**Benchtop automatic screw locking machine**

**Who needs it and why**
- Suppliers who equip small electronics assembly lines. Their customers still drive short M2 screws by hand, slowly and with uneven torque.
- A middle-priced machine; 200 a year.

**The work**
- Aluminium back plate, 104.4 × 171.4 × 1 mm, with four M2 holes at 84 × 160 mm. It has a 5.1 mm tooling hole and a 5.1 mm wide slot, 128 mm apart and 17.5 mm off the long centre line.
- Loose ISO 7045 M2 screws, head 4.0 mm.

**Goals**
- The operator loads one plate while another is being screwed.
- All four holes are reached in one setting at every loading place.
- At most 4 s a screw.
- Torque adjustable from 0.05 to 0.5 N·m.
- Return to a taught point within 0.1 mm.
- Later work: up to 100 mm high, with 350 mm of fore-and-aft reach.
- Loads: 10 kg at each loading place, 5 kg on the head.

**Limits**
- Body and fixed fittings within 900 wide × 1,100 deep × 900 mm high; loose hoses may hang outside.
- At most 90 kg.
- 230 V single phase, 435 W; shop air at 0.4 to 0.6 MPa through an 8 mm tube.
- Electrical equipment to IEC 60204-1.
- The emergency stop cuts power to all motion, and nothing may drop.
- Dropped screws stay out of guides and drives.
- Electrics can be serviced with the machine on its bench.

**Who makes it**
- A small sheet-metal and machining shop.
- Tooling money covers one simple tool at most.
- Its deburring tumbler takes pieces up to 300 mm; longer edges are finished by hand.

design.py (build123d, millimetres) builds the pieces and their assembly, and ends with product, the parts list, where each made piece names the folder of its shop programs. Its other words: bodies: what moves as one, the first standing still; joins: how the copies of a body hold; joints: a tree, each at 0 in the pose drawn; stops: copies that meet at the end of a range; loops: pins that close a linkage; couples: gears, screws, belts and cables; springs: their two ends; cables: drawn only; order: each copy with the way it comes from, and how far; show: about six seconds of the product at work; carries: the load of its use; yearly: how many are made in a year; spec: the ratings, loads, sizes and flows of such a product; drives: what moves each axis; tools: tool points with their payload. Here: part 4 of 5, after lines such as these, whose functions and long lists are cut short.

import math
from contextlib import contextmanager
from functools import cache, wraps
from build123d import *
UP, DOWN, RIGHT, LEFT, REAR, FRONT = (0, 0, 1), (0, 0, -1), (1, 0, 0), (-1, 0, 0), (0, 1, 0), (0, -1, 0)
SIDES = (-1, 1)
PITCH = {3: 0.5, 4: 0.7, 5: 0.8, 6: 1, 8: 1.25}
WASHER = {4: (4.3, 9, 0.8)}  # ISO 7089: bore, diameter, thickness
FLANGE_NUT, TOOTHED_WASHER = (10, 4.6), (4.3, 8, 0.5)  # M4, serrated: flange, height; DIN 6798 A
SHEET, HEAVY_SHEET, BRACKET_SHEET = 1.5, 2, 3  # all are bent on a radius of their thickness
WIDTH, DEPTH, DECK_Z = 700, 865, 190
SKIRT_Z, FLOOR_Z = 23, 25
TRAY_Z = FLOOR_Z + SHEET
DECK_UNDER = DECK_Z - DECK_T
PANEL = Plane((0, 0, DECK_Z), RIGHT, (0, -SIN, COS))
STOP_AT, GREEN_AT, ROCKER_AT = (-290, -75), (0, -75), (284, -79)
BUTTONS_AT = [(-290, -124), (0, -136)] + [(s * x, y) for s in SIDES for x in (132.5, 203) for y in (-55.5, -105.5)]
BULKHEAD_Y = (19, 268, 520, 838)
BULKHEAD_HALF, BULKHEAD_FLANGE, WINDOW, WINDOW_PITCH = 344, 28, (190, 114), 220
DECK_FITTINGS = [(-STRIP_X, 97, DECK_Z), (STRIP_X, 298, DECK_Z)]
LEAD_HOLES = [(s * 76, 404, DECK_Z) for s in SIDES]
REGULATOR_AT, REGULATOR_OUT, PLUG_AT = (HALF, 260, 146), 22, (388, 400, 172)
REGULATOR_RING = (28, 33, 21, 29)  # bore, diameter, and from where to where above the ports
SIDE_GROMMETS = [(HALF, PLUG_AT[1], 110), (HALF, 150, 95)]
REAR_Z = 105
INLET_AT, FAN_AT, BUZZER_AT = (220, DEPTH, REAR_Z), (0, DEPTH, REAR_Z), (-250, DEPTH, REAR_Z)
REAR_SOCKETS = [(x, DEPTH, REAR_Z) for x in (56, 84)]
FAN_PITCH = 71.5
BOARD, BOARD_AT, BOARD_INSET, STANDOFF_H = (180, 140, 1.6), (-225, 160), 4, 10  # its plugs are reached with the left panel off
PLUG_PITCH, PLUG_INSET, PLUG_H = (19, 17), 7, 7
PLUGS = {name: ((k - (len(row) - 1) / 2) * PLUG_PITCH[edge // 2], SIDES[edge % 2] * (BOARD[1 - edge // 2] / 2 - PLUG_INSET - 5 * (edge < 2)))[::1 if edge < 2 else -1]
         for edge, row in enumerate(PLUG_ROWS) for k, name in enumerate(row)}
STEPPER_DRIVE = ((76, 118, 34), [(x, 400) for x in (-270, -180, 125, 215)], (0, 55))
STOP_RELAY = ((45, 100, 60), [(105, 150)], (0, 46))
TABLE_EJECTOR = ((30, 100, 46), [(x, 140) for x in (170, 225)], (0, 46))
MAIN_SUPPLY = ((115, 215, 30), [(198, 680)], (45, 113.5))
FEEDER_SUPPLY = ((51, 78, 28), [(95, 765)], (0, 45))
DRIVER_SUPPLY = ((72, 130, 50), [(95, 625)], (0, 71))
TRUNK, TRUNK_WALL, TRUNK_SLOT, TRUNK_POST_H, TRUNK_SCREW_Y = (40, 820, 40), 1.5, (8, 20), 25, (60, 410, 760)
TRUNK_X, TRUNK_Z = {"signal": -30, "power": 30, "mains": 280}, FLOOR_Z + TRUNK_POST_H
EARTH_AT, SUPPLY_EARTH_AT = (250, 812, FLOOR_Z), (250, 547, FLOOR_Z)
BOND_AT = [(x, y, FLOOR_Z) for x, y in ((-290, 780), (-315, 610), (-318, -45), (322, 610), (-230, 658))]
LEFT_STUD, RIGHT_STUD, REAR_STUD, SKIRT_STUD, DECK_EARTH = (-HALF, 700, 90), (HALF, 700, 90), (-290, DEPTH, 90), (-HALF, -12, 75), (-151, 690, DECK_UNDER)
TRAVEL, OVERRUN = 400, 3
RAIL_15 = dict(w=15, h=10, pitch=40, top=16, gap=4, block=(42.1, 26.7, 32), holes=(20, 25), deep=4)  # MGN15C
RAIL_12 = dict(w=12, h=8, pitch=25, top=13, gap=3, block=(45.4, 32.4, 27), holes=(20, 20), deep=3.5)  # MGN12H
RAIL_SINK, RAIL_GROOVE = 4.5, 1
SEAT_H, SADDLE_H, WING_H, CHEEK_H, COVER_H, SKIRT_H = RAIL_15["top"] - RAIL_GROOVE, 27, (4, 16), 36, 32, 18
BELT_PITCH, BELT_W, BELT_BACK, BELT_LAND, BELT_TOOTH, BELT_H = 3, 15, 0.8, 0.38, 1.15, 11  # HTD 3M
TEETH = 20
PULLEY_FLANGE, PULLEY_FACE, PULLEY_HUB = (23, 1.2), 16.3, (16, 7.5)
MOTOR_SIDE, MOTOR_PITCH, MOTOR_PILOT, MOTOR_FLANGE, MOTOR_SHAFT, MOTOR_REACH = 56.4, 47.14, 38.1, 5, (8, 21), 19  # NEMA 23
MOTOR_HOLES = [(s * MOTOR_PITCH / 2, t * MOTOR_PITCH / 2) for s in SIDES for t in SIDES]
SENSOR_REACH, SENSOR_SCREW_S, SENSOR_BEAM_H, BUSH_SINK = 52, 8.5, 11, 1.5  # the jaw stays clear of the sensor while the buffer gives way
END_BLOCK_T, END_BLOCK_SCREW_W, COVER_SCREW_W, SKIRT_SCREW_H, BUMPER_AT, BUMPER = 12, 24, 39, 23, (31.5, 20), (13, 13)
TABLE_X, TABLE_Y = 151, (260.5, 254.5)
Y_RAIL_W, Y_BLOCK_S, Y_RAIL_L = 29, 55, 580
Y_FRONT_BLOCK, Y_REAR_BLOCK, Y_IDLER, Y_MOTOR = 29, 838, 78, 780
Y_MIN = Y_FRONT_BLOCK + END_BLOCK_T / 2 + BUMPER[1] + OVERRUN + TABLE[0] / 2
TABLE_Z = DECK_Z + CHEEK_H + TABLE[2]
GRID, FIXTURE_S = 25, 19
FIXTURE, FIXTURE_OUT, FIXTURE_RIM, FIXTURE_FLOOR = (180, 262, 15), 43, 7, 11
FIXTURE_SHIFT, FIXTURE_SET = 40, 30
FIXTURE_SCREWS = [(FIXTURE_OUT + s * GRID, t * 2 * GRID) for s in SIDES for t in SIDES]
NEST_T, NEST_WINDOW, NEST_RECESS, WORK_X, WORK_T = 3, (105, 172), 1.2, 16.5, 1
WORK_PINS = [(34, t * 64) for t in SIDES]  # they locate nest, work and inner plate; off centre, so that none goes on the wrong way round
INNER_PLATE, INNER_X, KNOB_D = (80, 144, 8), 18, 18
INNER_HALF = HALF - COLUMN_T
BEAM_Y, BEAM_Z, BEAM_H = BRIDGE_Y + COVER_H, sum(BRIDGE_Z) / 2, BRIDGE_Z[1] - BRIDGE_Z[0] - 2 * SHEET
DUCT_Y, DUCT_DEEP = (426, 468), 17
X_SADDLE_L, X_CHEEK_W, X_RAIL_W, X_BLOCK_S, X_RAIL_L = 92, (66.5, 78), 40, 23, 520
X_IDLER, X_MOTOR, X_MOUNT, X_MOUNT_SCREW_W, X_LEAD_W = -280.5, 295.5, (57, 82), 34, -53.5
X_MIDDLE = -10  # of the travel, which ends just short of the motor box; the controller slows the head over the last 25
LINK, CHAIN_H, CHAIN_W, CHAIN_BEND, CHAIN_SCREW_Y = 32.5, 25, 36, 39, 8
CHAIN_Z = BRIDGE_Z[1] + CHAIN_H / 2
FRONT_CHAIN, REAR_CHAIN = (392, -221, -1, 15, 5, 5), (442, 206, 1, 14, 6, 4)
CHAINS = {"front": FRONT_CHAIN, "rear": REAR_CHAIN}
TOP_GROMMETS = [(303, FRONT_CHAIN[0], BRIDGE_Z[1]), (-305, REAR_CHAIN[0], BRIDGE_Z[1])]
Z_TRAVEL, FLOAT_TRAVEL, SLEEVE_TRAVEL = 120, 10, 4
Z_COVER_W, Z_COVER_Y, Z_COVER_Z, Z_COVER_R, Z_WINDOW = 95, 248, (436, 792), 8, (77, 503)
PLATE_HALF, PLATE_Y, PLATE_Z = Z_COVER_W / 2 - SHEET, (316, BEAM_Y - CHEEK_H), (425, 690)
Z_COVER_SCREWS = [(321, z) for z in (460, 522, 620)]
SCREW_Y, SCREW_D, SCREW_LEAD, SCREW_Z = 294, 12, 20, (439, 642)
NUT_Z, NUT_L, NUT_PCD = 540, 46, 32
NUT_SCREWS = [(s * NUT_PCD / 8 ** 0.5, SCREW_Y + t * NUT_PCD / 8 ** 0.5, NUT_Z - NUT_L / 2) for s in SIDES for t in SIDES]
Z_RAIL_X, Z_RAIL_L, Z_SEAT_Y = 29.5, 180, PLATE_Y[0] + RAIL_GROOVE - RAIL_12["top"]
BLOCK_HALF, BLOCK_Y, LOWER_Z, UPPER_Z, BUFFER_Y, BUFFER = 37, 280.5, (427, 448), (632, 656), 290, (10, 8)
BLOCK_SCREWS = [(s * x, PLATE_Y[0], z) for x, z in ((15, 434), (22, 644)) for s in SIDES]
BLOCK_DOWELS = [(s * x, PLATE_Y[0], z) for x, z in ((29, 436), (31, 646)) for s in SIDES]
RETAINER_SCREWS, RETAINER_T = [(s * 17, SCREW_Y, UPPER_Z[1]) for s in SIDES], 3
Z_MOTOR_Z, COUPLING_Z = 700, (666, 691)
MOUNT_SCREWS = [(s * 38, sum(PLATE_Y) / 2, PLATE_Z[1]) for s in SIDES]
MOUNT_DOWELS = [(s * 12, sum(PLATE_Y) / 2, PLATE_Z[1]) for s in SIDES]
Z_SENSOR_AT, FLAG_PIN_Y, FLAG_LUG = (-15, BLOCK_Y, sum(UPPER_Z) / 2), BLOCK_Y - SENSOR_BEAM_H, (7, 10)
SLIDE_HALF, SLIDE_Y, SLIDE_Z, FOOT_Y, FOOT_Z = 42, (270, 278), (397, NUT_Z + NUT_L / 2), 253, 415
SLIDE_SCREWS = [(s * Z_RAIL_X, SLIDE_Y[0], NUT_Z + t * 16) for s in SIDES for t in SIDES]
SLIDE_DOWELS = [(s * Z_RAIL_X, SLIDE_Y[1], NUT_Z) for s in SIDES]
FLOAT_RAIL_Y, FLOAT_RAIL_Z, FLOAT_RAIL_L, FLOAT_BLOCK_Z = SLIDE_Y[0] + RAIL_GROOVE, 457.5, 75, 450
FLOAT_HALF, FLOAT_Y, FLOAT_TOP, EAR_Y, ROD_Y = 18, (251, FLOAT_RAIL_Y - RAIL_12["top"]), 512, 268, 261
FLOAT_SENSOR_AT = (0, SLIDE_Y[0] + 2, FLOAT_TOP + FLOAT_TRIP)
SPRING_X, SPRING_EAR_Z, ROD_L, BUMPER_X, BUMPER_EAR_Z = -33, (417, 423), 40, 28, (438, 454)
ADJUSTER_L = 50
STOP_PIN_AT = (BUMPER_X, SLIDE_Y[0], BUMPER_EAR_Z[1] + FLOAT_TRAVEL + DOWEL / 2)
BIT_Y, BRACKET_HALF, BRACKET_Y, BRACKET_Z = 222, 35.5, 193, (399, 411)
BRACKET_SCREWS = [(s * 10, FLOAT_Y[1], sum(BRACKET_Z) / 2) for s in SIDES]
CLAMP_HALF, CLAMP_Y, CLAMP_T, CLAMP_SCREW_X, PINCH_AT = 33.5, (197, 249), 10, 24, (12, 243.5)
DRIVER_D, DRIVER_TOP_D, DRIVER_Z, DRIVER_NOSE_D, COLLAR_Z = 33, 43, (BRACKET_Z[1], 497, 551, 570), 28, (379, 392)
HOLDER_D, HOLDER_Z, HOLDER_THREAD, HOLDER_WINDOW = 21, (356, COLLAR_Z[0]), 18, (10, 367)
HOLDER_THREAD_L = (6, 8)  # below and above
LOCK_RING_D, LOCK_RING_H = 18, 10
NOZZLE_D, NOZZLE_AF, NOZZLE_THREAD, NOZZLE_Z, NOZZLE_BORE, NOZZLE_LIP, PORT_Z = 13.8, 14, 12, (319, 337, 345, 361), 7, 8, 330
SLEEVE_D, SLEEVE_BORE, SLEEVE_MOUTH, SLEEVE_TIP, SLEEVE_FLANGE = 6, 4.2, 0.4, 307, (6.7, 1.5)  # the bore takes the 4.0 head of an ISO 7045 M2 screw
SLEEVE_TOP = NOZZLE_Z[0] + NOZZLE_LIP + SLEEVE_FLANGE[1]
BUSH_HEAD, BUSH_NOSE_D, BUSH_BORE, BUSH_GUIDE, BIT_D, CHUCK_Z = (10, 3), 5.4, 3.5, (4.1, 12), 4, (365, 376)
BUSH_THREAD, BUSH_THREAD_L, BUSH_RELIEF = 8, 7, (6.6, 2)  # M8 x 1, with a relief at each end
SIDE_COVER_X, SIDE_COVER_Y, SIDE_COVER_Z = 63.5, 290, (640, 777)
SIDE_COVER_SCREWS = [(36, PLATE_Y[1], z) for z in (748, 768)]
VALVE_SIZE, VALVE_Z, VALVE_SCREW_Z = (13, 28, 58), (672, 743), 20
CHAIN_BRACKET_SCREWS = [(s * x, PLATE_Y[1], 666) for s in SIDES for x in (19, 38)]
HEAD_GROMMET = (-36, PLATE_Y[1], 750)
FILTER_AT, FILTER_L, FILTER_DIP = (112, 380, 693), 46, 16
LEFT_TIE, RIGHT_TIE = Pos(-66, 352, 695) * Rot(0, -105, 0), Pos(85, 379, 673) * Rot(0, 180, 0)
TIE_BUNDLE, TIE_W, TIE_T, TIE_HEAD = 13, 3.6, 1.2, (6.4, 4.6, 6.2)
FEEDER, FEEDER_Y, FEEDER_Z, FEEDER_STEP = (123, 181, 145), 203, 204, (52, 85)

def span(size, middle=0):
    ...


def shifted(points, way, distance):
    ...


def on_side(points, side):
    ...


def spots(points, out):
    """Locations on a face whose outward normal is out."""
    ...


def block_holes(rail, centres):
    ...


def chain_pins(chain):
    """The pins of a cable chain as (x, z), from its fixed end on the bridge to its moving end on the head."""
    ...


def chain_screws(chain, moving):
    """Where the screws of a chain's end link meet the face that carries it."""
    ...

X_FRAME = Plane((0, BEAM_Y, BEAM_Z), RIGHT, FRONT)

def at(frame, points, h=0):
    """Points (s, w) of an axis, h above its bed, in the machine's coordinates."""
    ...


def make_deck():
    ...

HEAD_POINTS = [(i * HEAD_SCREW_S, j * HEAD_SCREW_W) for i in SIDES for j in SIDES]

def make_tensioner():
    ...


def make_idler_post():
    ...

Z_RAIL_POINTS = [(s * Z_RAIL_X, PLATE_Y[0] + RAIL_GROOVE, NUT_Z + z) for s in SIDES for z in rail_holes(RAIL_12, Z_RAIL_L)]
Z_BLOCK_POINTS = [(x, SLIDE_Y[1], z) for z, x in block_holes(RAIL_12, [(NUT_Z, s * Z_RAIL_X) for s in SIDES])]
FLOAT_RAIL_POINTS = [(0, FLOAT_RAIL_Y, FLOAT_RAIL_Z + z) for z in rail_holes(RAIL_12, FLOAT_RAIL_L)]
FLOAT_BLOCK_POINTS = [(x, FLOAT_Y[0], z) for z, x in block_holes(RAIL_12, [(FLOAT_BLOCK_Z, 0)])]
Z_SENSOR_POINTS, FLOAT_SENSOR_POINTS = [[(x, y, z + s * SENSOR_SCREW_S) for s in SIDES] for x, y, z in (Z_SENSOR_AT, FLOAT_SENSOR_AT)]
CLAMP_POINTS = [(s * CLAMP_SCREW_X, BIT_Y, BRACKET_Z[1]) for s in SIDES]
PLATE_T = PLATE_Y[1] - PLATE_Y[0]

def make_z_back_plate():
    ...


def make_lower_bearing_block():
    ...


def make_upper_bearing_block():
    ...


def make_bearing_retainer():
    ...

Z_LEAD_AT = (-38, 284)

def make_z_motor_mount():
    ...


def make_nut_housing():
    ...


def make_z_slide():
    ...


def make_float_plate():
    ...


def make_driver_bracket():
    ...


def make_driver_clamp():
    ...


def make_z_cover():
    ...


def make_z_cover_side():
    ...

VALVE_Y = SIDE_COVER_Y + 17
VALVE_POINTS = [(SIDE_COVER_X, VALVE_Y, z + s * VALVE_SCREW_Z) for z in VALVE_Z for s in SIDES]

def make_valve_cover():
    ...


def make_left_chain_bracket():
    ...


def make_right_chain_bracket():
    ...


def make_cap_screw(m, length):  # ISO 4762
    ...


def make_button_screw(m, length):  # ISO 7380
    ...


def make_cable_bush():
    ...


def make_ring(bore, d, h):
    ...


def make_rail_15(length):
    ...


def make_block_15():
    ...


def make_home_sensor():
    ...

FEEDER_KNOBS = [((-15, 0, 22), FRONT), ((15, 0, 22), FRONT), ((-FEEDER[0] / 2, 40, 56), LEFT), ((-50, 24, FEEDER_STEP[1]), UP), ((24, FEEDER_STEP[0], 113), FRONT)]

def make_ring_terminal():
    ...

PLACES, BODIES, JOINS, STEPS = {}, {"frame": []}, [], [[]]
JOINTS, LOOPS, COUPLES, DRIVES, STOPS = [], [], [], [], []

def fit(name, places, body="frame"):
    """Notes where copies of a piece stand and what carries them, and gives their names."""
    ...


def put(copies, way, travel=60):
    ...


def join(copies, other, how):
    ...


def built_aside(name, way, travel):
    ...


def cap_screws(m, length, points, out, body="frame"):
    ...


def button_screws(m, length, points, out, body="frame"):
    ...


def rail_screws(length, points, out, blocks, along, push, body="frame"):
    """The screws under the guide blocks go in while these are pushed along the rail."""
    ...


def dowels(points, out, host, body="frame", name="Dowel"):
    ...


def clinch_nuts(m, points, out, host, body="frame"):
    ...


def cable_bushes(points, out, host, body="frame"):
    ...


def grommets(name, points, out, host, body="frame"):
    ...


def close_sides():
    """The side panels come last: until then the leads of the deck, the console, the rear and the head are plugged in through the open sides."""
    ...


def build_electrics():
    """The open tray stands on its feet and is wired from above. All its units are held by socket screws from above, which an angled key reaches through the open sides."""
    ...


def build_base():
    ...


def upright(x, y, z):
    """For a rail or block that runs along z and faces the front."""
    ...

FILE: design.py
def build_z_axis():
    dowels(shifted(BLOCK_DOWELS, REAR, PLATE_T), FRONT, put(fit("Z back plate", make_z_back_plate.place, "head"), FRONT)[0], "head")
    for s in SIDES:
        place = [upright(s * Z_RAIL_X, PLATE_Y[0] + RAIL_GROOVE, NUT_Z)]
        unit = put(fit("Z rail", place, "head") + fit("Z guide block", place, "slide"), FRONT)
        rail_screws(10, shifted(on_side(Z_RAIL_POINTS, s), FRONT, RAIL_12["h"] - RAIL_SINK), FRONT, unit[1:], UP, 55, "head")

    def on_screw(z):
        return [Pos(0, SCREW_Y, z)]
    with built_aside("Z screw", FRONT, 80):
        put(fit("Ball screw", on_screw(SCREW_Z[1]), "Z rotor") + fit("Ball nut", on_screw(NUT_Z - NUT_L / 2), "slide"), UP)
        put(fit("Nut housing", make_nut_housing.place, "slide"), UP, 180)
        cap_screws(4, 20, shifted(NUT_SCREWS, DOWN, 10), DOWN, "slide")
        dowels(shifted(SLIDE_DOWELS, REAR, 8), FRONT, "Nut housing-1", "slide")
        put(fit("Foot bearing outer ring", on_screw(SCREW_Z[0] - 6), "head") + fit("Foot bearing inner ring", on_screw(SCREW_Z[0] - 6), "Z rotor"), DOWN, 20)
        put(fit("Screw clip", on_screw(SCREW_Z[0] - 6.7), "Z rotor"), LEFT, 20)
        with built_aside("lower block", DOWN, 40):
            put(fit("Lower bearing block", make_lower_bearing_block.place, "head"), UP)
            put(fit("Buffer", spots([(Z_RAIL_X, BUFFER_Y, LOWER_Z[1])], UP), "head"), UP, 20)
        with built_aside("upper block", UP, 60):
            put(fit("Upper bearing block", make_upper_bearing_block.place, "head"), UP)
            put(fit("Buffer", spots([(Z_RAIL_X, BUFFER_Y, UPPER_Z[0])], DOWN), "head"), DOWN, 20)
            for z in (SCREW_Z[1], SCREW_Z[1] + 7):
                put(fit("Thrust bearing outer ring", on_screw(z), "head") + fit("Thrust bearing inner ring", on_screw(z), "Z rotor"), UP, 30)
            put(fit("Bearing retainer", make_bearing_retainer.place, "head"), UP, 20)
            cap_screws(3, 10, shifted(RETAINER_SCREWS, UP, RETAINER_T), UP, "head")
            put(fit("Home sensor", [upright(*Z_SENSOR_AT)], "head"), FRONT, 30)
            button_screws(3, 6, shifted(Z_SENSOR_POINTS, FRONT, 2), FRONT, "head")
        put(fit("Lock nut", on_screw(UPPER_Z[1]), "Z rotor"), UP, 40)
        coupling = put(fit("Coupling", on_screw(COUPLING_Z[0]), "Z rotor"), UP, 30)
    cap_screws(4, 16, shifted(BLOCK_SCREWS, REAR, PLATE_T - 4.5), REAR, "head")
    cap_screws(3, 25, shifted(Z_BLOCK_POINTS, REAR, 4), FRONT, "slide")
    with built_aside("Z motor mount", UP, 30):
        mount = put(fit("Z motor mount", make_z_motor_mount.place, "head"), UP)
        dowels(shifted(MOUNT_DOWELS, DOWN, 6), UP, mount[0], "head")
        cable_bushes([(*Z_LEAD_AT, Z_MOTOR_Z)], UP, mount[0], "head")
    cap_screws(5, 20, shifted(MOUNT_SCREWS, UP, Z_MOTOR_Z - PLATE_Z[1]), UP, "head")
    flange = [Plane((0, SCREW_Y, Z_MOTOR_Z), FRONT, DOWN).location]
    motor = put(fit("Z motor", flange, "head") + fit("Z motor rotor", flange, "Z rotor"), UP, 40)
    put(fit("Cap screw M5x12", spots([(x, SCREW_Y + y, Z_MOTOR_Z + MOTOR_FLANGE) for x, y in MOTOR_HOLES], UP), "head"), UP, 100)
    join(["Ball screw-1", motor[1]], coupling[0], "clamp")

    with built_aside("Z slide", FRONT, 60):
        slide = put(fit("Z slide", make_z_slide.place, "slide"), FRONT)
        stop_pin = dowels(shifted([STOP_PIN_AT], REAR, SLIDE_Y[1] - SLIDE_Y[0]), FRONT, slide[0], "slide")
        join(put(fit("Flag pin", [Pos(Z_SENSOR_AT[0], FLAG_PIN_Y, SLIDE_Z[1] - 6)], "slide"), UP, 20), slide[0], "press")
        unit = put(fit("Float rail", [upright(0, FLOAT_RAIL_Y, FLOAT_RAIL_Z)], "slide") + fit("Float guide block", [upright(0, FLOAT_RAIL_Y, FLOAT_BLOCK_Z)], "driver"), FRONT)
        rail_screws(10, shifted(FLOAT_RAIL_POINTS, FRONT, RAIL_12["h"] - RAIL_SINK), FRONT, unit[1:], UP, 34, "slide")
        put(fit("Home sensor", [upright(*FLOAT_SENSOR_AT)], "slide"), FRONT, 30)
        button_screws(3, 6, shifted(FLOAT_SENSOR_POINTS, FRONT, 2), FRONT, "slide")
        with built_aside("float", FRONT, 40):
            put(fit("Float plate", make_float_plate.place, "driver"), FRONT)
            bumper = put(fit("Bumper", spots([(BUMPER_X, ROD_Y, BUMPER_EAR_Z[0])], DOWN), "driver"), DOWN, 20)
            put(fit("Driver bracket", make_driver_bracket.place, "driver"), FRONT)
            cap_screws(5, 16, BRACKET_SCREWS, REAR, "driver")
        cap_screws(3, 6, shifted(FLOAT_BLOCK_POINTS, REAR, 4), FRONT, "driver")
        put(fit("Float spring", [Pos(SPRING_X, ROD_Y, SPRING_EAR_Z[1])], "slide"), UP, 40)
        put(fit("Shoulder screw", [Pos(SPRING_X, ROD_Y, FOOT_Z)], "slide"), UP, 70)
        with built_aside("adjuster", DOWN, 60):
            put(fit("Adjusting screw", spots([(BUMPER_X, ROD_Y, BUMPER_EAR_Z[0] - BUMPER[1] - ADJUSTER_L)], DOWN), "slide"), DOWN)
            put(fit("Nut M6", spots([(BUMPER_X, ROD_Y, SLIDE_Z[0])], DOWN), "slide"), UP, 60)
    cap_screws(4, 12, shifted(SLIDE_SCREWS, REAR, 4.5), FRONT, "slide")

    JOINTS.append({"name": "Z", "type": "slide", "on": "head", "moves": "slide", "at": [0, Z_SEAT_Y, NUT_Z], "axis": UP, "range": span(Z_TRAVEL)})
    JOINTS.append({"name": "Z rotor", "type": "hinge", "on": "head", "moves": "Z rotor", "at": [0, SCREW_Y, SCREW_Z[1]], "axis": UP})
    JOINTS.append({"name": "float", "type": "slide", "on": "slide", "moves": "driver", "at": [0, FLOAT_Y[1], FLOAT_BLOCK_Z], "axis": UP, "range": [0, FLOAT_TRAVEL]})
    STOPS.extend([{"joint": "float", "at": 0, "between": [bumper[0], "Adjusting screw-1"]}, {"joint": "float", "at": FLOAT_TRAVEL, "between": ["Float plate-1", stop_pin[0]]}])
    COUPLES.append({"follows": "Z rotor", "drive": "Z", "ratio": -360 / SCREW_LEAD, "between": ["Ball screw-1", "Ball nut-1"], "unit": True})
    thrust = 1.2 * 0.9 * 2000 * math.pi / SCREW_LEAD
    DRIVES.append({"joint": "Z", "by": motor, "rated": round(thrust / 3), "peak": round(thrust), "speed": 300, "brake": True})


def chain_bends(chain, x):
    """How far a chain is bent at each of its pins while the head stands at x. The loop rolls at half the head's speed and breathes a little from link to link."""
    _, _, way, start, loop, above = chain
    count, reach, rise = start + loop + above, start - above + way * x / LINK, 1 / math.sin(math.pi / loop / 2)
    for _ in range(12):
        headings = [math.pi * min(1, max(0, k + 0.5 - start) / loop) for k in range(count)]
        wider = (rise - sum(map(math.sin, headings))) * math.pi / 2
        start, loop = start + (reach - sum(map(math.cos, headings)) - wider) / 2, loop + wider
    return [math.degrees(b - a) for a, b in zip([0] + headings, headings)]


def chain_bodies(name):
    """The links that never leave the bridge belong to the frame, and the last one to the head."""
    below, count = CHAINS[name][3], sum(CHAINS[name][3:])
    return ["frame"] * (below - 3) + [f"{name} link {k}" for k in range(below - 3, count - 1)] + ["head"]


def cable_chain(name):
    """One half of the chain hangs on the frame and the other on the head; they meet in its loop."""
    (y, _, way, below, _, _), pins, drawn, bodies, copies = CHAINS[name], chain_pins(CHAINS[name]), chain_bends(CHAINS[name], 0), chain_bodies(name), []
    first, middle, last = bodies.count("frame"), below + 2, len(bodies) - 1
    for k, ((x, z), (to_x, to_z)) in enumerate(zip(pins, pins[1:])):
        along, pin, (on, moves), sense = Vector(to_x - x, 0, to_z - z), [x, y, z], (bodies[k - 1], bodies[k])[::1 if k < middle else -1], 1 if k < middle else -1
        copies += fit("Chain end link" if k in (0, last) else "Chain link", [Plane(pin, along, along.cross(Vector(0, way, 0))).location], bodies[k])
        if k == middle:
            LOOPS.append({"between": [on, moves], "at": pin, "axis": REAR})
        elif k >= first:
            JOINTS.append({"name": f"{name} pin {k}", "type": "hinge", "on": on, "moves": moves, "at": pin, "axis": [0, -way * sense, 0], "range": [-drawn[k], CHAIN_BEND - drawn[k]], "limp": True})
    STEPS[-1].extend({"put": [copy], "in_place": "opened"} for copy in copies)  # each link is sprung over the pegs of the next
    JOINS.extend([a, b, "linked"] for a, b in zip(copies, copies[1:first]))  # these hinge like the rest, but never lift


def x_move(start, end, seconds, **others):
    count, joints, steps = math.ceil(abs(end - start) / 10), [joint["name"] for joint in JOINTS], []
    for share in ((k + 1) / count for k in range(count)):
        move = {name: a + (b - a) * share for name, (a, b) in {"X": (start, end), **others}.items()}
        for name, chain in CHAINS.items():
            move.update({f"{name} pin {k}": round(now - drawn, 3) for k, (now, drawn) in enumerate(zip(chain_bends(chain, move["X"]), chain_bends(chain, 0))) if f"{name} pin {k}" in joints})
        steps.append({"move": move, "seconds": seconds / count, "steady": True})
    return steps


def build_head():
    with built_aside("head", FRONT, 60):
        build_z_axis()
    cap_screws(5, 40, at(X_FRAME, HEAD_POINTS, WING_H[0]), REAR, "head")

    def on_bit(z):
        return [Pos(0, BIT_Y, z)]
    clamp = put(fit("Driver clamp", make_driver_clamp.place, "driver"), FRONT, 70)
    with built_aside("tool", UP, 130):
        driver = put(fit("Driver", on_bit(DRIVER_Z[0]), "driver") + fit("Driver spindle", on_bit(CHUCK_Z[0]), "spindle") + fit("Driver torque collar", on_bit(COLLAR_Z[0]), "driver")
                     + fit("Bit", on_bit(SLEEVE_TIP + 1), "spindle"), UP)
        put(fit("Nozzle holder", on_bit(HOLDER_Z[0]), "driver"), DOWN, 80)
        with built_aside("nozzle", DOWN, 80):
            put(fit("Nozzle body", on_bit(NOZZLE_Z[0]), "driver"), UP)
            put(fit("Nozzle sleeve", on_bit(SLEEVE_TIP), "sleeve"), UP, 70)
            put(fit("Nozzle spring", on_bit(SLEEVE_TOP), "driver"), UP, 50)
            put(fit("Bit bush", on_bit(NOZZLE_Z[3]), "driver"), UP, 50)
            put(fit("Lock ring", on_bit(HOLDER_Z[0] - LOCK_RING_H), "driver"), UP, 30)
    cap_screws(4, 20, [(*PINCH_AT, BRACKET_Z[1] + CLAMP_T / 2)], RIGHT, "driver")
    cap_screws(4, 16, shifted(CLAMP_POINTS, UP, CLAMP_T - 4.5), UP, "driver")
    join(driver[:1], clamp[0], "clamp")
    put(fit("Elbow", [Plane((-NOZZLE_D / 2, BIT_Y, PORT_Z), FRONT, LEFT).location], "driver"), LEFT, 40)  # with thread sealant
    JOINTS.append({"name": "spindle", "type": "hinge", "on": "driver", "moves": "spindle", "at": [0, BIT_Y, CHUCK_Z[1]], "axis": DOWN})
    JOINTS.append({"name": "sleeve", "type": "slide", "on": "driver", "moves": "sleeve", "at": [0, BIT_Y, NOZZLE_Z[0]], "axis": UP, "range": [0, SLEEVE_TRAVEL]})
    STOPS.extend({"joint": "sleeve", "at": end, "between": ["Nozzle sleeve-1", other]} for end, other in ((0, "Nozzle body-1"), (SLEEVE_TRAVEL, "Bit bush-1")))
    DRIVES.append({"joint": "spindle", "by": driver[:2], "rated": 0.7, "peak": 0.7, "speed": 6000})

    for name, chain, length in (("front", FRONT_CHAIN, 8), ("rear", REAR_CHAIN, 6)):
        cable_chain(name)
        button_screws(3, length, shifted(chain_screws(chain, False), UP, 2), UP)
    put(fit("Left chain bracket", make_left_chain_bracket.place, "head") + fit("Right chain bracket", make_right_chain_bracket.place, "head"), UP, 90)
    button_screws(4, 12, shifted(CHAIN_BRACKET_SCREWS, REAR, BRACKET_SHEET), REAR, "head")
    for chain in CHAINS.values():
        button_screws(3, 5, shifted(chain_screws(chain, True), DOWN, 2), DOWN, "head")

    with built_aside("Z cover", UP, 380):
        cover = put(fit("Z cover", make_z_cover.place, "head"), UP)
        clinch_nuts(3, shifted(SIDE_COVER_SCREWS, FRONT, SHEET), FRONT, cover[0], "head")
        for s, x in zip(SIDES, (-Z_COVER_W / 2, PLATE_HALF)):
            join(put(fit("Z cover side", [Pos(x, 0) * make_z_cover_side.place[0]], "head"), (s, 0, 0), 20), cover[0], "weld")
        grommets("Small grommet", [HEAD_GROMMET], REAR, cover[0], "head")
    for s in SIDES:
        button_screws(3, 6, [(s * Z_COVER_W / 2, y, z) for y, z in Z_COVER_SCREWS], (s, 0, 0), "head")
    with built_aside("valves", RIGHT, 60):
        put(fit("Valve cover", make_valve_cover.place, "head"), RIGHT)
        for name, z in zip(("Vacuum ejector", "Blow-off valve"), VALVE_Z):
            put(fit(name, spots([(SIDE_COVER_X - SHEET, VALVE_Y, z)], RIGHT), "head"), LEFT, 50)
        button_screws(3, 6, VALVE_POINTS, RIGHT, "head")
    button_screws(3, 5, shifted(SIDE_COVER_SCREWS, REAR, SHEET), REAR, "head")
    put(fit("Round plug", on_bit(DRIVER_Z[3] + 2), "driver"), UP, 30)
    STEPS[-1].append({"put": fit("Inline filter", [Plane(FILTER_AT, z_dir=FILTER_WAY).location], "head"), "from": list(FRONT), "travel": 60})
    STEPS[-1].append({"put": fit("Cable tie", [LEFT_TIE, RIGHT_TIE], "head"), "in_place": "tied"})


def fit_fixtures():
    for s, table, body, now in zip(SIDES, TABLES, FIXTURES, TABLE_Y):
        place = Pos(s * (TABLE_X + FIXTURE_OUT), now + FIXTURE_S, TABLE_Z) * Rot(0, 0, 90 + 90 * s)
        floor = place * Pos(0, 0, FIXTURE_FLOOR)
        with built_aside(body, UP, 50):
            fixture = put(fit("Fixture", [place], body), UP, 40)
            dowels([tuple((place * Pos(x, y, 1)).position) for x, y in WORK_PINS], UP, fixture[0], body)
        screws = cap_screws(5, 16, [tuple((floor * Pos(x, y, -5.5)).position) for x, y in FIXTURE_SCREWS], UP, table)
        JOINTS.append({"name": body, "type": "slide", "on": table, "moves": body, "at": [s * TABLE_X, now + FIXTURE_S, TABLE_Z], "axis": [-s, 0, 0], "range": [0, FIXTURE_SHIFT], "holds_by": [screws[0], fixture[0]]})
        STOPS.extend({"joint": body, "at": end, "between": [fixture[0], TABLE_DOWELS[table][0]]} for end in (0, FIXTURE_SHIFT))
        nest = put(fit("Nest", [floor], body), UP, 30)
        join(nest, fixture[0], "rests")
        work = put(fit("Work plate", [floor * Pos(WORK_X, 0, NEST_T - NEST_RECESS)], body), UP, 30)
        join(work, nest[0], "rests")
        plate = floor * Pos(INNER_X, 0, NEST_T - NEST_RECESS + WORK_T)
        with built_aside(f"{table} weight", UP, 30):
            join(put(fit("Inner plate", [plate], body), UP), work[0], "rests")
            cap_screws(4, 20, [tuple((plate * Pos(0, 0, 4.5)).position)], DOWN, body)
            put(fit("Nut M4", [plate * Pos(0, 0, INNER_PLATE[2])], body), UP, 30)
            put(fit("Ball knob", [plate * Pos(0, 0, 15)], body), UP, 30)


TABLES, FIXTURES, TABLE_DOWELS = ("left table", "right table"), ("left fixture", "right fixture"), {}
FILTER_WAY = (math.cos(math.radians(FILTER_DIP)), 0, -math.sin(math.radians(FILTER_DIP)))
build_electrics()
build_base()
build_head()
close_sides()
fit_fixtures()
next(joint for joint in JOINTS if joint["name"] == "Z")["after"] = x_move(0, -TABLE_X, 1, Y1=(0, 200))[-1]["move"]  # the full stroke is used beside the presenter

# ================================================================ cables and hoses
# A lead is drawn through its bushes and grommets with the crimped contacts bare, and the plug's housing is clicked on afterwards; the chains' cross bars snap open.
CABLES, LANES = [], dict.fromkeys(TRUNK_X, 0)
GREY, BLACK, EARTH, HOSE = "#8d939c rubber", "black rubber", "#7fae2c rubber", "#b9c0d0 plastic"


def cable(d, finish, *route):
    """A cable along the corners of route, each rounded; a name in the route is the body that carries the corners after it, a number their radius."""
    body, radius, corners, radii = "frame", 4 * d, [], []
    for item in route:
        if isinstance(item, str):
            body = item
        elif isinstance(item, int):
            radius = item
        else:
            corners.append((body, Vector(item)))
            radii.append(radius)
    legs = [b - a for (_, a), (_, b) in zip(corners, corners[1:])]
    wanted = [0] + [r * math.tan(math.radians(a.get_angle(b)) / 2) for a, b, r in zip(legs, legs[1:], radii[1:])] + [0]
    room = [min(1, leg.length / (a + b or 1)) for leg, a, b in zip(legs, wanted, wanted[1:])]
    cuts = [0] + [cut * min(a, b) for cut, a, b in zip(wanted[1:], room, room[1:])] + [0]
    through = []
    for k, leg in enumerate(legs):
        way = leg.normalized()
        for body, point in ((corners[k][0], corners[k][1] + way * cuts[k]), (corners[k + 1][0], corners[k + 1][1] - way * cuts[k + 1])):
            if not through or (point - Vector(through[-1][1])).length > 1:
                through.append([body, [round(v, 2) for v in point], [round(v, 3) for v in way]])
    CABLES.append({"d": d, "finish": finish, "through": through})


def inside(d, finish, trunk, start, end, *onward):
    """A cable in the base."""
    z, webs = 112 + 6 * (len(CABLES) % 6), [y + BULKHEAD_FLANGE / 2 * (1 if k else -1) for k, y in enumerate(BULKHEAD_Y)]
    ends = [Vector(*p[:2], z) if abs(way[2]) == 1 and p[1] > 0 else Vector(p) + Vector(way) * 30 for p, way in (start, end)]
    run = []
    if any(min(p.Y for p in ends) < y < max(p.Y for p in ends) for y in webs):
        x, low = TRUNK_X[trunk] + 6 * (LANES[trunk] % 5 - 2), TRUNK_Z + 7 + 6 * (LANES[trunk] // 5 % 5)
        LANES[trunk] += 1
        entries = [[(x, -35, low)] if p.Y < 0 else [(x, min(p.Y, TRUNK[1] - 20), height) for height in (p.Z, low)] for p in ends]  # from the console by its mouth, otherwise from above
        run = entries[0] + entries[1][::-1]
    cable(d, finish, start[0], ends[0], *run, ends[1], end[0], *onward)


def tied(tie, d, angle, before, after):
    """The corners before and after a tie, for a cable that lies against its strap at this angle."""
    return [tuple((tie * Rot(0, 0, angle) * Pos((TIE_BUNDLE - d) / 2, 0, z)).position) for z in (-before, after)]


def earth_lead(stud, turn, end, way):
    """From a stud on the tray up to a terminal beside it.."""
    spoke, corner = Vector(RIGHT).rotate(Axis.Z, turn), Vector(end) + Vector(way) * 22
    start = Vector(stud) + spoke * 18 + Vector(0, 0, SHEET + 2.6)
    foot = start + spoke * 14
    cable(2.8, EARTH, start, foot, (foot.X, foot.Y, corner.Z), *[corner] * (math.dist(tuple(foot)[:2], tuple(corner)[:2]) > 5), end)


def terminal(unit, k, along):
    """On the terminal strip of a boxed unit, or of a supply."""
    (size, places, _), (x, y) = unit, unit[1][k]
    return ((x + along, y - size[1] / 2 + 6, TRAY_Z + 16) if unit in (MAIN_SUPPLY, FEEDER_SUPPLY, DRIVER_SUPPLY) else (x - size[0] / 2 + 3, y + along, TRAY_Z + 20)), UP


def plug(name, pole=0):
    return (BOARD_AT[0] + PLUGS[name][0] + 2 * pole, BOARD_AT[1] + PLUGS[name][1], FLOOR_Z + STANDOFF_H + BOARD[2] + PLUG_H), UP


def behind_panel(place, depth, across=0, up=0):
    """The leads leave the tabs toward the mouth of their trunking."""
    return at(PANEL, [(place[0] + across, place[1] + up)], -depth)[0], DOWN if place == ROCKER_AT else RIGHT if place[0] < 0 else LEFT


def behind_rear(place, depth, across=0, up=0):
    return (place[0] + across, DEPTH - depth, place[2] + up), FRONT


def under_deck(x, y, z=DECK_UNDER):
    return (x, y, z), DOWN


def duct(side, k):
    return side * (INNER_HALF + DUCT_DEEP / 2), DUCT_Y[0] + 9 + 6 * k


def through_chain(name, k):
    pins, y = chain_pins(CHAINS[name]), CHAINS[name][0] + 7 * k
    return [item for body, (x, z) in list(zip(chain_bodies(name), pins))[CHAINS[name][3] - 4:] for item in (body, (x, y, z))]


def wire_base():
    for across, pole, colour in ((-7, -5.5, "brown rubber"), (7, 5.5, "blue rubber")):
        inside(2.8, colour, "mains", behind_rear(INLET_AT, 31, across, -3), behind_panel(ROCKER_AT, 26, pole))
        inside(2.8, colour, "mains", behind_panel(ROCKER_AT, 26, pole, 10), terminal(MAIN_SUPPLY, 0, 33 + pole))
    earth_lead(EARTH_AT, 180, *behind_rear(INLET_AT, 31, 0, -7))
    earth_lead(SUPPLY_EARTH_AT, 180, *terminal(MAIN_SUPPLY, 0, 18))
    panels = (((REAR_STUD[0], DEPTH - 4, REAR_STUD[2] + 18), UP), ((LEFT_STUD[0] + 4, LEFT_STUD[1] - 18, LEFT_STUD[2]), FRONT), ((SKIRT_STUD[0] + 4, SKIRT_STUD[1], SKIRT_STUD[2] + 18), UP),
              ((RIGHT_STUD[0] - 4, RIGHT_STUD[1] - 18, RIGHT_STUD[2]), FRONT), ((DECK_EARTH[0] - 18, DECK_EARTH[1], DECK_UNDER - 3.1), LEFT))
    for stud, panel in zip(BOND_AT, panels):
        earth_lead(stud, 90, *panel)
    inside(5, BLACK, "mains", terminal(MAIN_SUPPLY, 0, 47), terminal(DRIVER_SUPPLY, 0, 28))  # these two are sheathed, with three cores
    inside(5, BLACK, "mains", terminal(DRIVER_SUPPLY, 0, 20), terminal(FEEDER_SUPPLY, 0, 15))
    inside(6, BLACK, "power", terminal(MAIN_SUPPLY, 0, 0), terminal(STOP_RELAY, 0, 14))
    inside(6, GREY, "power", terminal(DRIVER_SUPPLY, 0, 0), terminal(STOP_RELAY, 0, 2))
    inside(4, BLACK, "power", terminal(FEEDER_SUPPLY, 0, -10), terminal(STOP_RELAY, 0, -8))
    inside(4, BLACK, "power", terminal(MAIN_SUPPLY, 0, -19), plug("supply"))
    inside(3, BLACK, "power", terminal(MAIN_SUPPLY, 0, -38), ((-10, 690, REAR_Z), FRONT), behind_rear(FAN_AT, 26.5, -10)[0])
    inside(4, GREY, "signal", behind_panel(STOP_AT, 34, 4), terminal(STOP_RELAY, 0, -33))
    inside(3, GREY, "signal", behind_panel(BUTTONS_AT[0], 33), terminal(STOP_RELAY, 0, -28))  # reset
    for place in BUTTONS_AT[1:]:
        inside(3, GREY, "signal", behind_panel(place, 33), plug("middle buttons" if place[0] == 0 else "left buttons" if place[0] < 0 else "right buttons"))
    for s in SIDES:
        inside(1.8, GREY, "signal", behind_panel(GREEN_AT, 51, s * 6), plug("middle buttons", s))
    inside(3, GREY, "signal", plug("stop relay"), terminal(STOP_RELAY, 0, -23))
    inside(3, GREY, "power", plug("brake"), terminal(STOP_RELAY, 0, -18))
    for k, name in enumerate(("Y1", "Y2", "X", "Z")):
        inside(5, BLACK, "power", terminal(STOP_RELAY, 0, 19.5 + 5 * k), terminal(STEPPER_DRIVE, k, 5))
        inside(4, GREY, "signal", plug(f"{name} drive"), terminal(STEPPER_DRIVE, k, -30))
    inside(3, GREY, "signal", plug("buzzer"), behind_rear(BUZZER_AT, 30))
    for name, place in zip(("pendant", "link"), REAR_SOCKETS):
        inside(4, GREY, "signal", plug(name), behind_rear(place, 9))
    inside(4, GREY, "signal", plug("driver"), terminal(DRIVER_SUPPLY, 0, -20))
    for k, s in enumerate(SIDES):
        x, top, socket = s * TABLE_X, TRAY_Z + TABLE_EJECTOR[0][2], Vector(s * TABLE_X + MOTOR_SIDE / 2 + 5, Y_MOTOR, DECK_UNDER - 69)
        inside(5, BLACK, "power", terminal(STEPPER_DRIVE, k, 30), (tuple(socket + (25, -30, 0)), FRONT), socket + (25, 0, 0), socket)
        inside(3, GREY, "signal", plug(f"Y{k + 1} home"), under_deck(x, Y_MIN + TRAVEL + SENSOR_REACH, DECK_Z))
        inside(4, GREY, "signal", plug(("left ejector", "right ejector")[k]), terminal(TABLE_EJECTOR, k, 0))
        inside(6, HOSE, "power", ((TABLE_EJECTOR[1][k][0] + 5, 115, top), UP), under_deck(*DECK_FITTINGS[k][:2], DECK_Z - 16))
        inside(4, BLACK, ("power", "signal")[k], (terminal(STOP_RELAY, 0, -3.5), plug("presenter"))[k], under_deck(*LEAD_HOLES[k][:2]), (*LEAD_HOLES[k][:2], 212), (s * 45, 412, 225), (s * 45, FEEDER_Y + FEEDER[1], 225))
    (x, y, z), (first, second) = SIDE_GROMMETS[1], [(x + 5, SIDE_GROMMETS[1][1], TRAY_Z + TABLE_EJECTOR[0][2]) for x, _ in TABLE_EJECTOR[1]]
    cable(6, HOSE, (*AIR_TEE, REGULATOR_AT[2] - 18), (*AIR_TEE, z), (x + 32, y, z), (x - 40, y, z), (*second[:2], z + 20), second)
    inside(6, HOSE, "power", *[(p, UP) for p in shifted([second, first], REAR, 20)])
    x, y, z = SIDE_GROMMETS[0]
    inside(6, GREY, "power", terminal(STOP_RELAY, 0, 8), ((x - 10, y, z), LEFT), (*PLUG_AT[:2], z), (*PLUG_AT[:2], PLUG_AT[2] - 9.5))

def wire_bridge():
    x, y = duct(1, 3)  # X motor and sensor
    inside(5, BLACK, "power", terminal(STEPPER_DRIVE, 2, 30), under_deck(x, y), (x, y, 502), (280, y, 502), (280, 397, 502), (X_MOTOR, 397, 460.5), (X_MOTOR, 381, 460.5), (X_MOTOR, 368, 462.5), (X_MOTOR, 350, 462.5), (X_MOTOR, 335, 469),
           (X_MOTOR, 310, 469), (X_MOTOR, 263, 463), (X_MOTOR, 263, BEAM_Z - MOTOR_SIDE / 2 - 5))
    (x, y), home = duct(1, 4), X_MIDDLE + TRAVEL / 2 + SENSOR_REACH
    inside(3, GREY, "signal", plug("X home"), under_deck(x, y), (x, y, BEAM_Z), (260, y, BEAM_Z), (260, 400, BEAM_Z), (home, 400, BEAM_Z), (home, BEAM_Y, BEAM_Z))
    (gx, gy, _), (hx, hy, hz) = TOP_GROMMETS[0], HEAD_GROMMET
    for k, d, start, (dx, dz), end in ((0, 5, terminal(STEPPER_DRIVE, 3, 30), (-1.8, 0), [(-33.5, 302, hz)]), (-1, 3, terminal(STOP_RELAY, 0, -13), (2.2, 1.6), [(-36, SCREW_Y, 768), (-28, SCREW_Y, 775)]),
                                       (1, 3, plug("Z home"), (2.2, -1.6), [(*Z_LEAD_AT, 740), (*Z_LEAD_AT, 678), (Z_SENSOR_AT[0], 278.5, 672), (Z_SENSOR_AT[0], 278.5, UPPER_Z[1])])):
        (x, y), lane, z = duct(1, k + 1), FRONT_CHAIN[0] + 7 * k, 524 + 6 * k
        inside(d, GREY, "signal" if k > 0 else "power", start, under_deck(x, y), (x, y, z), (gx + 5 * k - 4, y, z), (gx + 5 * k, gy + 2, z), (gx + 5 * k, gy + 2, 614), (gx - 28, lane, CHAIN_Z + 3), (gx - 65, lane, CHAIN_Z), *through_chain("front", k),
               (-22 + 5 * k, lane, 698), *tied(LEFT_TIE, d, 120 - 55 * k, 42 + 5 * k, 34 + 7 * k), (-70 - 4 * k, 346, 645 - 5 * k), (5 * k, 346, 645 - 5 * k), (5 * k, 346, hz + dz),
               (hx + dx, 346, hz + dz), (hx + dx, hy - 14, hz + dz), *end)
    x, y, z = FLOAT_SENSOR_AT  # its lead loops inside the Z cover and joins the four cores of the Z home lead
    cable(3, GREY, "slide", (x, y - 3.5, z + 12), (x, y - 3.5, z + 22), (x - 34, 258, z + 42), "head", (36, 258, 590), (36, 258, 675), (Z_SENSOR_AT[0] + 4, 278.5, 675), (Z_SENSOR_AT[0] + 4, 278.5, UPPER_Z[1]))
    (gx, gy, _), valve_x, low = TOP_GROMMETS[1], SIDE_COVER_X - SHEET - VALVE_SIZE[0] / 2, VALVE_Z[0] - VALVE_SIZE[2] / 2
    for k, name, end in ((-1, "head ejector", (valve_x, 311, low)), (0, "vacuum switch", (valve_x, 317, low)), (1, "head blow-off", (valve_x, 323.5, VALVE_Z[1] - 20))):
        (x, y), lane = duct(-1, k + 2), REAR_CHAIN[0] + 7 * k
        inside(4, GREY, "signal", plug(name), under_deck(x, y), (x, y, 510), (gx, gy + 5 * k, 545), (gx, gy + 5 * k, 626), (gx + 24, lane, 616), (gx + 42, lane, CHAIN_Z), *through_chain("rear", k),
               (45 - 5 * k, lane, 718), (45 - 5 * k, 385 - 5 * k, 714), *tied(RIGHT_TIE, 4, 35 - 50 * k, 34, 18), (valve_x, 345, 622 + 4 * k), (*end[:2], 618 + 4 * k), end)

    elbow, top = (-NOZZLE_D / 2 - 23, BIT_Y, PORT_Z + 17.5), DRIVER_Z[3] + 39
    cable(6, HOSE, "head", (valve_x, 297, low), (valve_x, 297, 606), (valve_x, 360, 612), (0, 360, 645), *tied(LEFT_TIE, 6, 0, 55, 20), 150, (-135, 322, 672), (-205, 262, 555), "driver", (-72, 224, 425), (elbow[0], BIT_Y, 372), elbow)
    for y in (297, 317):  # air up to the blow-off valve, and back into the vacuum line
        cable(4, HOSE, "head", (valve_x, y, VALVE_Z[0] + VALVE_SIZE[2] / 2), (valve_x, y, VALVE_Z[1] - VALVE_SIZE[2] / 2))
    # the air hose and the driver's cable hang in loops to the rear, which pay out as the head runs to the left
    cable(6, HOSE, (*AIR_TEE, REGULATOR_AT[2] + 18), 40, (*AIR_TEE, 195), 120, (570, 640, 345), 80, (367, 350, 591), "head", *shifted([FILTER_AT], FILTER_WAY, 130), *shifted([FILTER_AT], FILTER_WAY, FILTER_L))
    cable(6, HOSE, "head", FILTER_AT, 18, *tied(RIGHT_TIE, 6, 158, 27, 30), (valve_x + 8, 338, 598), (valve_x, 304, 598), (valve_x, 304, low))
    cable(6, GREY, (*PLUG_AT[:2], PLUG_AT[2] + 40), 40, (*PLUG_AT[:2], 270), 90, (479, 700, 371), 60, (387, 355, 587), (270, 366, 630), "head", 20, *tied(RIGHT_TIE, 6, 270, 23, 22)[::-1], (0, 335, 690), *tied(LEFT_TIE, 6, 240, 25, 20), (-118, 245, 658),
          "driver", (14, BIT_Y, 658), (0, BIT_Y, top + 12), (0, BIT_Y, top))


AIR_TEE = (REGULATOR_AT[0] + REGULATOR_OUT, REGULATOR_AT[1] - 32)
wire_base()
wire_bridge()

# ================================================================ parts list
ALU, STEEL, BRACKET_STEEL, ALLOY_STEEL, STAINLESS = "aluminium 6061-T6", "steel DC01", "structural steel S355", "alloy steel 42CrMo4", "stainless steel 303"
COATED, BLUE, ORANGE = "#e1e4e9 paint", "#3f72e0 paint", "#d9692a plastic"
PIECES = {}


def made(material, finish, *names, **more):
    for name in names:
        PIECES[name] = {"folder": name.lower().replace(" ", "_"), "material": material, "finish": finish, **more}


def thread(d, start, end, male=False, pitch=None):
    start, end = [p if isinstance(p, tuple) else (0, 0, p) for p in (start, end)]
    return {"male": male, "d": d, "pitch": pitch or PITCH[d], "from": start, "to": end}


def bought(what, *parts, **more):
    """A unit as it is sold, and its parts: name, material, finish, grams and threads."""
    for name, material, finish, grams, *threads in parts:
        PIECES[name] = {"bought": what, "material": material, "finish": finish, "grams": grams, **({"threads": threads} if threads else {}), **more}


def guide(name, size, kind, length, rail_grams, block_grams):
    tapped = [thread(3, (s, w, size["top"]), (s, w, size["top"] - size["deep"])) for s, w in block_holes(size, [(0, 0)])]
    bought(f"profile rail and carriage miniature {kind}, {length} long", (f"{name} rail", "bearing steel", "ground steel", round(rail_grams * length)), (f"{name} guide block", "bearing steel", "ground steel", block_grams, *tapped))


made(STEEL, COATED, "Floor tray", "Bulkhead", "Left panel", "Right panel", "Rear panel", "Sloped panel", "Skirt", "Y cover", "Bridge front cover", "Bridge top cover", "Bridge rear cover", "Motor box", "Motor box side")
made(BRACKET_STEEL, COATED, "Pendant hook", "Left chain bracket", "Right chain bracket")
made(BRACKET_STEEL, "zinc steel", "Socket bracket", "Belt plate")
made(STEEL, BLUE, "Z cover", "Z cover side", "Valve cover")
made(STEEL, "zinc steel", "Home flag", "Duct cover", "Seat strip", "Bearing retainer")
made(ALU, COATED, "Deck", "Left column", "Right column", "Bridge end plate")
made(ALU, "aluminium", "Y saddle", "X saddle", "Belt jaw", "End block", "Tensioner", "X motor mount", "Kerb", "Cheek", "Table", "Z back plate", "Lower bearing block", "Upper bearing block", "Z motor mount", "Nut housing",
     "Float plate", "Driver bracket", "Driver clamp", "Seat foot", "Seat tray")
made(ALU, "aluminium", "Z slide", threads=[thread(6, (BUMPER_X, ROD_Y - SLIDE_Y[1], 0), (BUMPER_X, ROD_Y - SLIDE_Y[1], FOOT_Z - SLIDE_Z[0]))])
made("aluminium 6063-T6", "aluminium", "X beam")
made("phenolic laminate", ORANGE, "Fixture", "Inner plate")
made("acetal (POM)", "black plastic", "Nest")
made(ALLOY_STEEL, "blackened steel", "Idler post")  # from quenched and tempered bar
made("stainless steel 420", "stainless steel", "Nozzle sleeve")
made(STAINLESS, "stainless steel", "Nozzle holder", threads=[thread(NOZZLE_THREAD, 0, HOLDER_THREAD_L[0], pitch=1)])
made(STAINLESS, "stainless steel", "Lock ring", threads=[thread(NOZZLE_THREAD, 0, LOCK_RING_H, pitch=1)])
made(STAINLESS, "stainless steel", "Nozzle body", threads=[thread(NOZZLE_THREAD, NOZZLE_Z[2] + 2 - NOZZLE_Z[0], NOZZLE_Z[3] - NOZZLE_Z[0], True, 1),
                                                           thread(BUSH_THREAD, NOZZLE_Z[3] - NOZZLE_Z[0], NOZZLE_Z[3] - NOZZLE_Z[0] - BUSH_THREAD_L - 1.5, pitch=1)])
made("brass C360", "brass", "Bit bush", threads=[thread(BUSH_THREAD, -BUSH_RELIEF[1], -BUSH_THREAD_L, True, 1)])
made("spring steel", "blackened steel", "Float spring")
made("stainless steel 304", "stainless steel", "Nozzle spring")
made("FR4", "green plastic", "Controller board")

for name in PLACES:
    if name.startswith(("Cap screw", "Button screw", "Nut M", "Washer", "Clinch")):
        PIECES[name] = {"bought": {"Cap": "ISO4762", "But": "ISO7380", "Nut": "ISO4032", "Was": "ISO7089", "Cli": "CLINCH"}[name[:3]] + " " + name.split()[-1], "finish": "stainless steel"}
for name, standard in (("Set screw", "ISO4026 M4x4"), ("Stop screw", "ISO4026 M4x6"), ("Jack screw", "ISO4762 M4x16"), ("Earth stud", "STUD M4x10"), ("Dowel", "ISO2338 5x16"), ("Long dowel", "ISO2338 5x40"),
                       ("Flag pin", "ISO2338 3x30"), ("Standoff", "STANDOFF M3x10"), ("Trunking post", "STANDOFF M3x25"), ("Idler clip", "DIN6799 4"), ("Screw clip", "DIN6799 5"),
                       ("Idler bearing outer ring", "BEARING 685"), ("Idler bearing inner ring", "BEARING 685"), ("Foot bearing outer ring", "BEARING 626"), ("Foot bearing inner ring", "BEARING 626")):
    PIECES[name] = {"bought": standard}
bought("angular contact ball bearing 708, 8 x 22 x 7", ("Thrust bearing outer ring", "bearing steel", "ground steel", 8), ("Thrust bearing inner ring", "bearing steel", "ground steel", 4))
bought("shoulder screw ISO 7379, 6 x 40, M5", ("Shoulder screw", "steel", "blackened steel", 13, thread(5, 0, -9.5, True)))
bought("socket cap screw M6 x 50, fully threaded", ("Adjusting screw", "steel", "blackened steel", 13, thread(6, 0, -ADJUSTER_L, True)))
bought("serrated flange nut M4, class 8, zinc plated", ("Flange nut", "steel, class 8", "zinc steel", 1.5, thread(4, 0, FLANGE_NUT[1])))
bought("toothed lock washer DIN 6798 A, M4", ("Toothed washer", "spring steel", "zinc steel", 0.1))
bought(f"slotted cable trunking 40 x 40, {TRUNK[1]} long", ("Trunking", "PVC", "grey plastic", 190))
bought("spacer sleeve 5.1 x 6.8 x 8", ("Idler spacer", "steel", "zinc steel", 1))
bought("panel nut M16 x 1", ("Panel nut M16", "brass", "chrome", 3, thread(16, 0, 3, pitch=1)))
bought("panel nut M22 x 1", ("Panel nut M22", "PA6", "black plastic", 2, thread(22, 0, 5, pitch=1)))
bought("rubber grommet for a 14 mm hole, 14 x 10, 1.5 mm panel", ("Small grommet", "rubber", "black rubber", 1), flexible=True)
bought("rubber grommet for a 20 mm hole, 20 x 15, 1.5 mm panel", ("Large grommet", "rubber", "black rubber", 2), flexible=True)
bought("nylon cable bush for a 7.9 mm hole, bore 6, 8 long", ("Cable bush", "PA6", "black plastic", 0.3))
bought("rubber foot 40 x 25 with M8 stud", ("Foot", "rubber", "black rubber", 52, thread(8, 0, 23, True)))
bought("polyurethane buffer 10 x 8 with M4 stud", ("Buffer", "TPU", "black rubber", 1.4, thread(4, 0, -6, True)))
bought("polyurethane buffer 13 x 13 with M4 stud", ("Bumper", "TPU", "#b8971c plastic", 2.6, thread(4, 0, -6, True)))
bought("ball knob 18, M4", ("Ball knob", "bakelite", "black plastic", 4, thread(4, 0, 10)))
bought("the work: a tablet's aluminium back plate, 105 x 172, with four M2 holes", ("Work plate", "aluminium", "dark grey paint", 48), prop=True)

guide("Y", RAIL_15, "15, standard, 4.61 kN", Y_RAIL_L, 1.06, 59)
guide("X", RAIL_15, "15, standard, 4.61 kN", X_RAIL_L, 1.06, 59)
guide("Z", RAIL_12, "12, long, 3.72 kN", Z_RAIL_L, 0.65, 54)
guide("Float", RAIL_12, "12, long, 3.72 kN", FLOAT_RAIL_L, 0.65, 54)
for name in ("X motor", "Y motor"):
    bought("NEMA stepper motor 23, 56 x 76, D shaft 8, 1.9 N m, 2.8 A", (name, "laminated steel", "black paint", 830), (f"{name} rotor", "steel", "ground steel", 220))
bought("NEMA stepper motor 23, 56 x 56, D shaft 8, 1.2 N m, 2.8 A, with power-off brake 1 N m, 24 V 9 W, and its varistor", ("Z motor", "laminated steel", "black paint", 870), ("Z motor rotor", "steel", "ground steel", 160))
bought("timing pulley HTD 3M, 20 teeth, 15 mm belt, bore 8", ("Motor pulley", "aluminium", "aluminium", 13, *[thread(4, (4 * x, 4 * y, PULLEY_HUB[1] / 2), (8 * x, 8 * y, PULLEY_HUB[1] / 2)) for x, y, _ in (RIGHT, REAR)]))
bought("toothed idler pulley HTD 3M, 20 teeth, 15 mm belt, seats 11", ("Idler pulley", "aluminium", "aluminium", 8))
for name, centres in (("X belt", X_MOTOR - X_IDLER), ("Y belt", Y_MOTOR - Y_IDLER)):
    length = 2 * centres + TEETH * BELT_PITCH
    bought(f"timing belt round-tooth 3 mm, 15 wide, open, {length:.0f} long", (name, "rubber", "black rubber", round(0.033 * length)), flexible=True)
bought("ball screw and nut 12 x 20, thread 200 long, 2.9 kN", ("Ball screw", "bearing steel", "bright steel", 190, thread(8, 14, 23, True, 1)), ("Ball nut", "bearing steel", "grey steel", 137))
bought("bearing lock nut M8 x 1", ("Lock nut", "steel", "blackened steel", 5, thread(8, 0, 8, pitch=1)))
bought("clamp-type disc coupling 20 x 25, bores 6 and 8, 1.5 N m", ("Coupling", "aluminium", "aluminium", 16))
bought("slotted photoelectric sensor 24 V NPN, 5 mm slot", ("Home sensor", "PBT", "black plastic", 3))
bought("cable chain 25 x 36, pitch 32.5, snap-open, with end links", ("Chain link", "PA6", "black plastic", 6), ("Chain end link", "PA6", "black plastic", 6))

bought("inline electric screwdriver 30 V 48 W, 0.03 to 0.7 N m, 1000 rpm, with DC motor, planetary gear, clutch and 4 mm cross bit",
       ("Driver", "ABS", "#3a0d14 plastic", 380, thread(HOLDER_THREAD, CHUCK_Z[1] - 3 - DRIVER_Z[0], COLLAR_Z[0] - DRIVER_Z[0], True, 1), thread(16, DRIVER_Z[3] + 2 - DRIVER_Z[0], DRIVER_Z[3] + 9 - DRIVER_Z[0], True, 1)),
       ("Driver spindle", "steel", "ground steel", 34), ("Driver torque collar", "brass", "brass", 26), ("Bit", "tool steel", "ground steel", 4.5))
bought("circular plug GX16, 6 poles, 5 A", ("Round plug", "zinc", "chrome", 18, thread(16, 0, 7, pitch=1)))
bought("circular panel socket GX16, 6 poles, 5 A", ("Round socket", "zinc", "chrome", 9, thread(16, 0, 11.5, True, 1)))
bought("push-in elbow M5, 6 mm tube", ("Elbow", "PBT", "light grey plastic", 6, thread(5, 0, -3.3, True)))
bought("bulkhead hose fitting M8, 6 mm tube", ("Deck fitting", "brass", "chrome", 20, thread(8, 0, -9, True)))
bought("cable tie 3.6 x 140, nylon, 180 N", ("Cable tie", "PA66", "white plastic", 0.4), flexible=True)
bought("inline air filter, 6 mm tube", ("Inline filter", "PC", "white plastic", 9))
valve_threads = [thread(3, (0, s * VALVE_SCREW_Z, 0), (0, s * VALVE_SCREW_Z, -6)) for s in SIDES]
bought("vacuum ejector with solenoid valve 24 V 1 W and vacuum switch", ("Vacuum ejector", "PBT", "black plastic", 70, *valve_threads))
bought("solenoid valve 2/2, normally closed, 24 V 1 W", ("Blow-off valve", "PBT", "black plastic", 55, *valve_threads))
bought("vacuum ejector with suction and blow valves 24 V 2 W", ("Table ejector", "PBT", "light grey plastic", 180))
bought("filter regulator G1/4, 0.5 to 8.5 bar", ("Regulator", "zinc", "black paint", 200, thread(10, (REGULATOR_OUT + 20, 0, 0), (REGULATOR_OUT + 11, 0, 0), pitch=1), *[thread(4, (0, s * 14, 0), (8, s * 14, 0)) for s in SIDES],
                                                  thread(REGULATOR_RING[0], *[(REGULATOR_OUT, 0, z) for z in REGULATOR_RING[2:]], True, 1.5)),
       ("Regulator ring", "POM", "#c0202c plastic", 3, thread(REGULATOR_RING[0], *REGULATOR_RING[2:], pitch=1.5)))
bought("pressure gauge 40, back entry M10 x 1, 0 to 10 bar", ("Gauge", "steel", "black paint", 55, thread(10, 0, -7, True, 1)))
bought("automatic screw presenter with indexing disc, 15 V 1 A, for M1 to M3",
       ("Presenter", "steel", "#e6d3cf paint", 2780, *[thread(3, point, shifted([point], out, -7)[0]) for point, out in FEEDER_KNOBS]), ("Presenter lid", "PC", "black plastic", 38),
       ("Presenter escapement", "steel", "grey steel", 154), ("Presenter gate", "steel", "blackened steel", 13), ("Presenter switch", "PA6", "black plastic", 3),
       ("Presenter knob", "steel", "blackened steel", 1, thread(3, 0, -5, True)))

bought("metal push button 16 mm, 1 NO, 24 V 2 A", ("Push button", "stainless steel", "chrome", 14, thread(16, 0, -15, True, 1)))
bought("emergency stop button 16 mm, 2 NC, 24 V 3 A", ("Stop button", "PA6", "light grey plastic", 14, thread(16, 0, -10, True, 1)), ("Stop button head", "PC", "#d8343c plastic", 6))
bought("flush push button 22 mm, 1 NO, 24 V 3 A", ("Start button", "zinc", "chrome", 48, thread(22, 0, -18, True, 1)), ("Start button cap", "PC", "#12914f plastic", 3))
bought("lit rocker switch, two poles, 250 V 16 A", ("Mains switch", "PA6", "black plastic", 11), ("Mains switch rocker", "PC", "#e0202a plastic", 3))
bought("IEC 60320 C14 inlet with fuse 250 V T4 A", ("Mains inlet", "PA6", "black plastic", 22))
bought("ring terminal M4, insulated", ("Earth terminal", "copper", "tin", 1))
bought("fan 80 x 25, 24 V 2 W", ("Fan", "PBT", "black plastic", 80, *[thread(4, (s * FAN_PITCH / 2, t * FAN_PITCH / 2, 0), (s * FAN_PITCH / 2, t * FAN_PITCH / 2, -25)) for s in SIDES for t in SIDES]))
bought("panel buzzer 16 mm, 24 V 0.5 W", ("Buzzer", "ABS", "black plastic", 12, thread(16, 0, -14, True, 1)))
bought("two-phase stepper drive 20 to 50 V, 4.2 A peak", ("Stepper drive", "aluminium", "black paint", 280))
bought("safety relay 24 V, two channels, monitored reset, 4 NO contacts 16 A and a signal contact", ("Stop relay", "PA6", "#d8b820 plastic", 260))
bought("enclosed power supply 230 V to 24 V 14.6 A, 350 W, with mounting feet", ("Main supply", "aluminium", "aluminium", 790))
bought("enclosed power supply 230 V to 15 V 1.7 A, 25 W, with mounting feet", ("Presenter supply", "aluminium", "aluminium", 180))
bought("screwdriver power unit 230 V to 30 V 2 A, 60 W, with start input, potential-free torque-up contact and mounting feet", ("Driver supply", "aluminium", "aluminium", 460))

if __name__ == "__main__":
    assembly = Compound(children=[
        *[place * make_deck() for place in PLACES["Deck"]],  # Deck
        *[place * make_cable_bush() for place in PLACES["Cable bush"]],  # Cable bush
        *[place * make_ring_terminal() for place in PLACES["Earth terminal"]],  # Earth terminal
        *[place * make_ring(*TOOTHED_WASHER) for place in PLACES["Toothed washer"]],  # Toothed washer
        *[place * make_button_screw(4, 8) for place in PLACES["Button screw M4x8"]],  # Button screw M4x8
        *[place * make_rail_15(Y_RAIL_L) for place in PLACES["Y rail"]],  # Y rail
        *[place * make_block_15() for place in PLACES["Y guide block"]],  # Y guide block
        *[place * make_cap_screw(3, 12) for place in PLACES["Cap screw M3x12"]],  # Cap screw M3x12
        *[place * make_home_sensor() for place in PLACES["Home sensor"]],  # Home sensor
        *[place * make_button_screw(3, 8) for place in PLACES["Button screw M3x8"]],  # Button screw M3x8
        *[place * make_tensioner() for place in PLACES["Tensioner"]],  # Tensioner
        *[place * make_idler_post() for place in PLACES["Idler post"]],  # Idler post
        *[place * make_ring(*WASHER[4]) for place in PLACES["Washer M4"]],  # Washer M4
        *[place * make_button_screw(4, 6) for place in PLACES["Button screw M4x6"]],  # Button screw M4x6
        *[place * make_cap_screw(4, 16) for place in PLACES["Jack screw"]],  # Jack screw
        *[place * make_cap_screw(4, 16) for place in PLACES["Cap screw M4x16"]],  # Cap screw M4x16
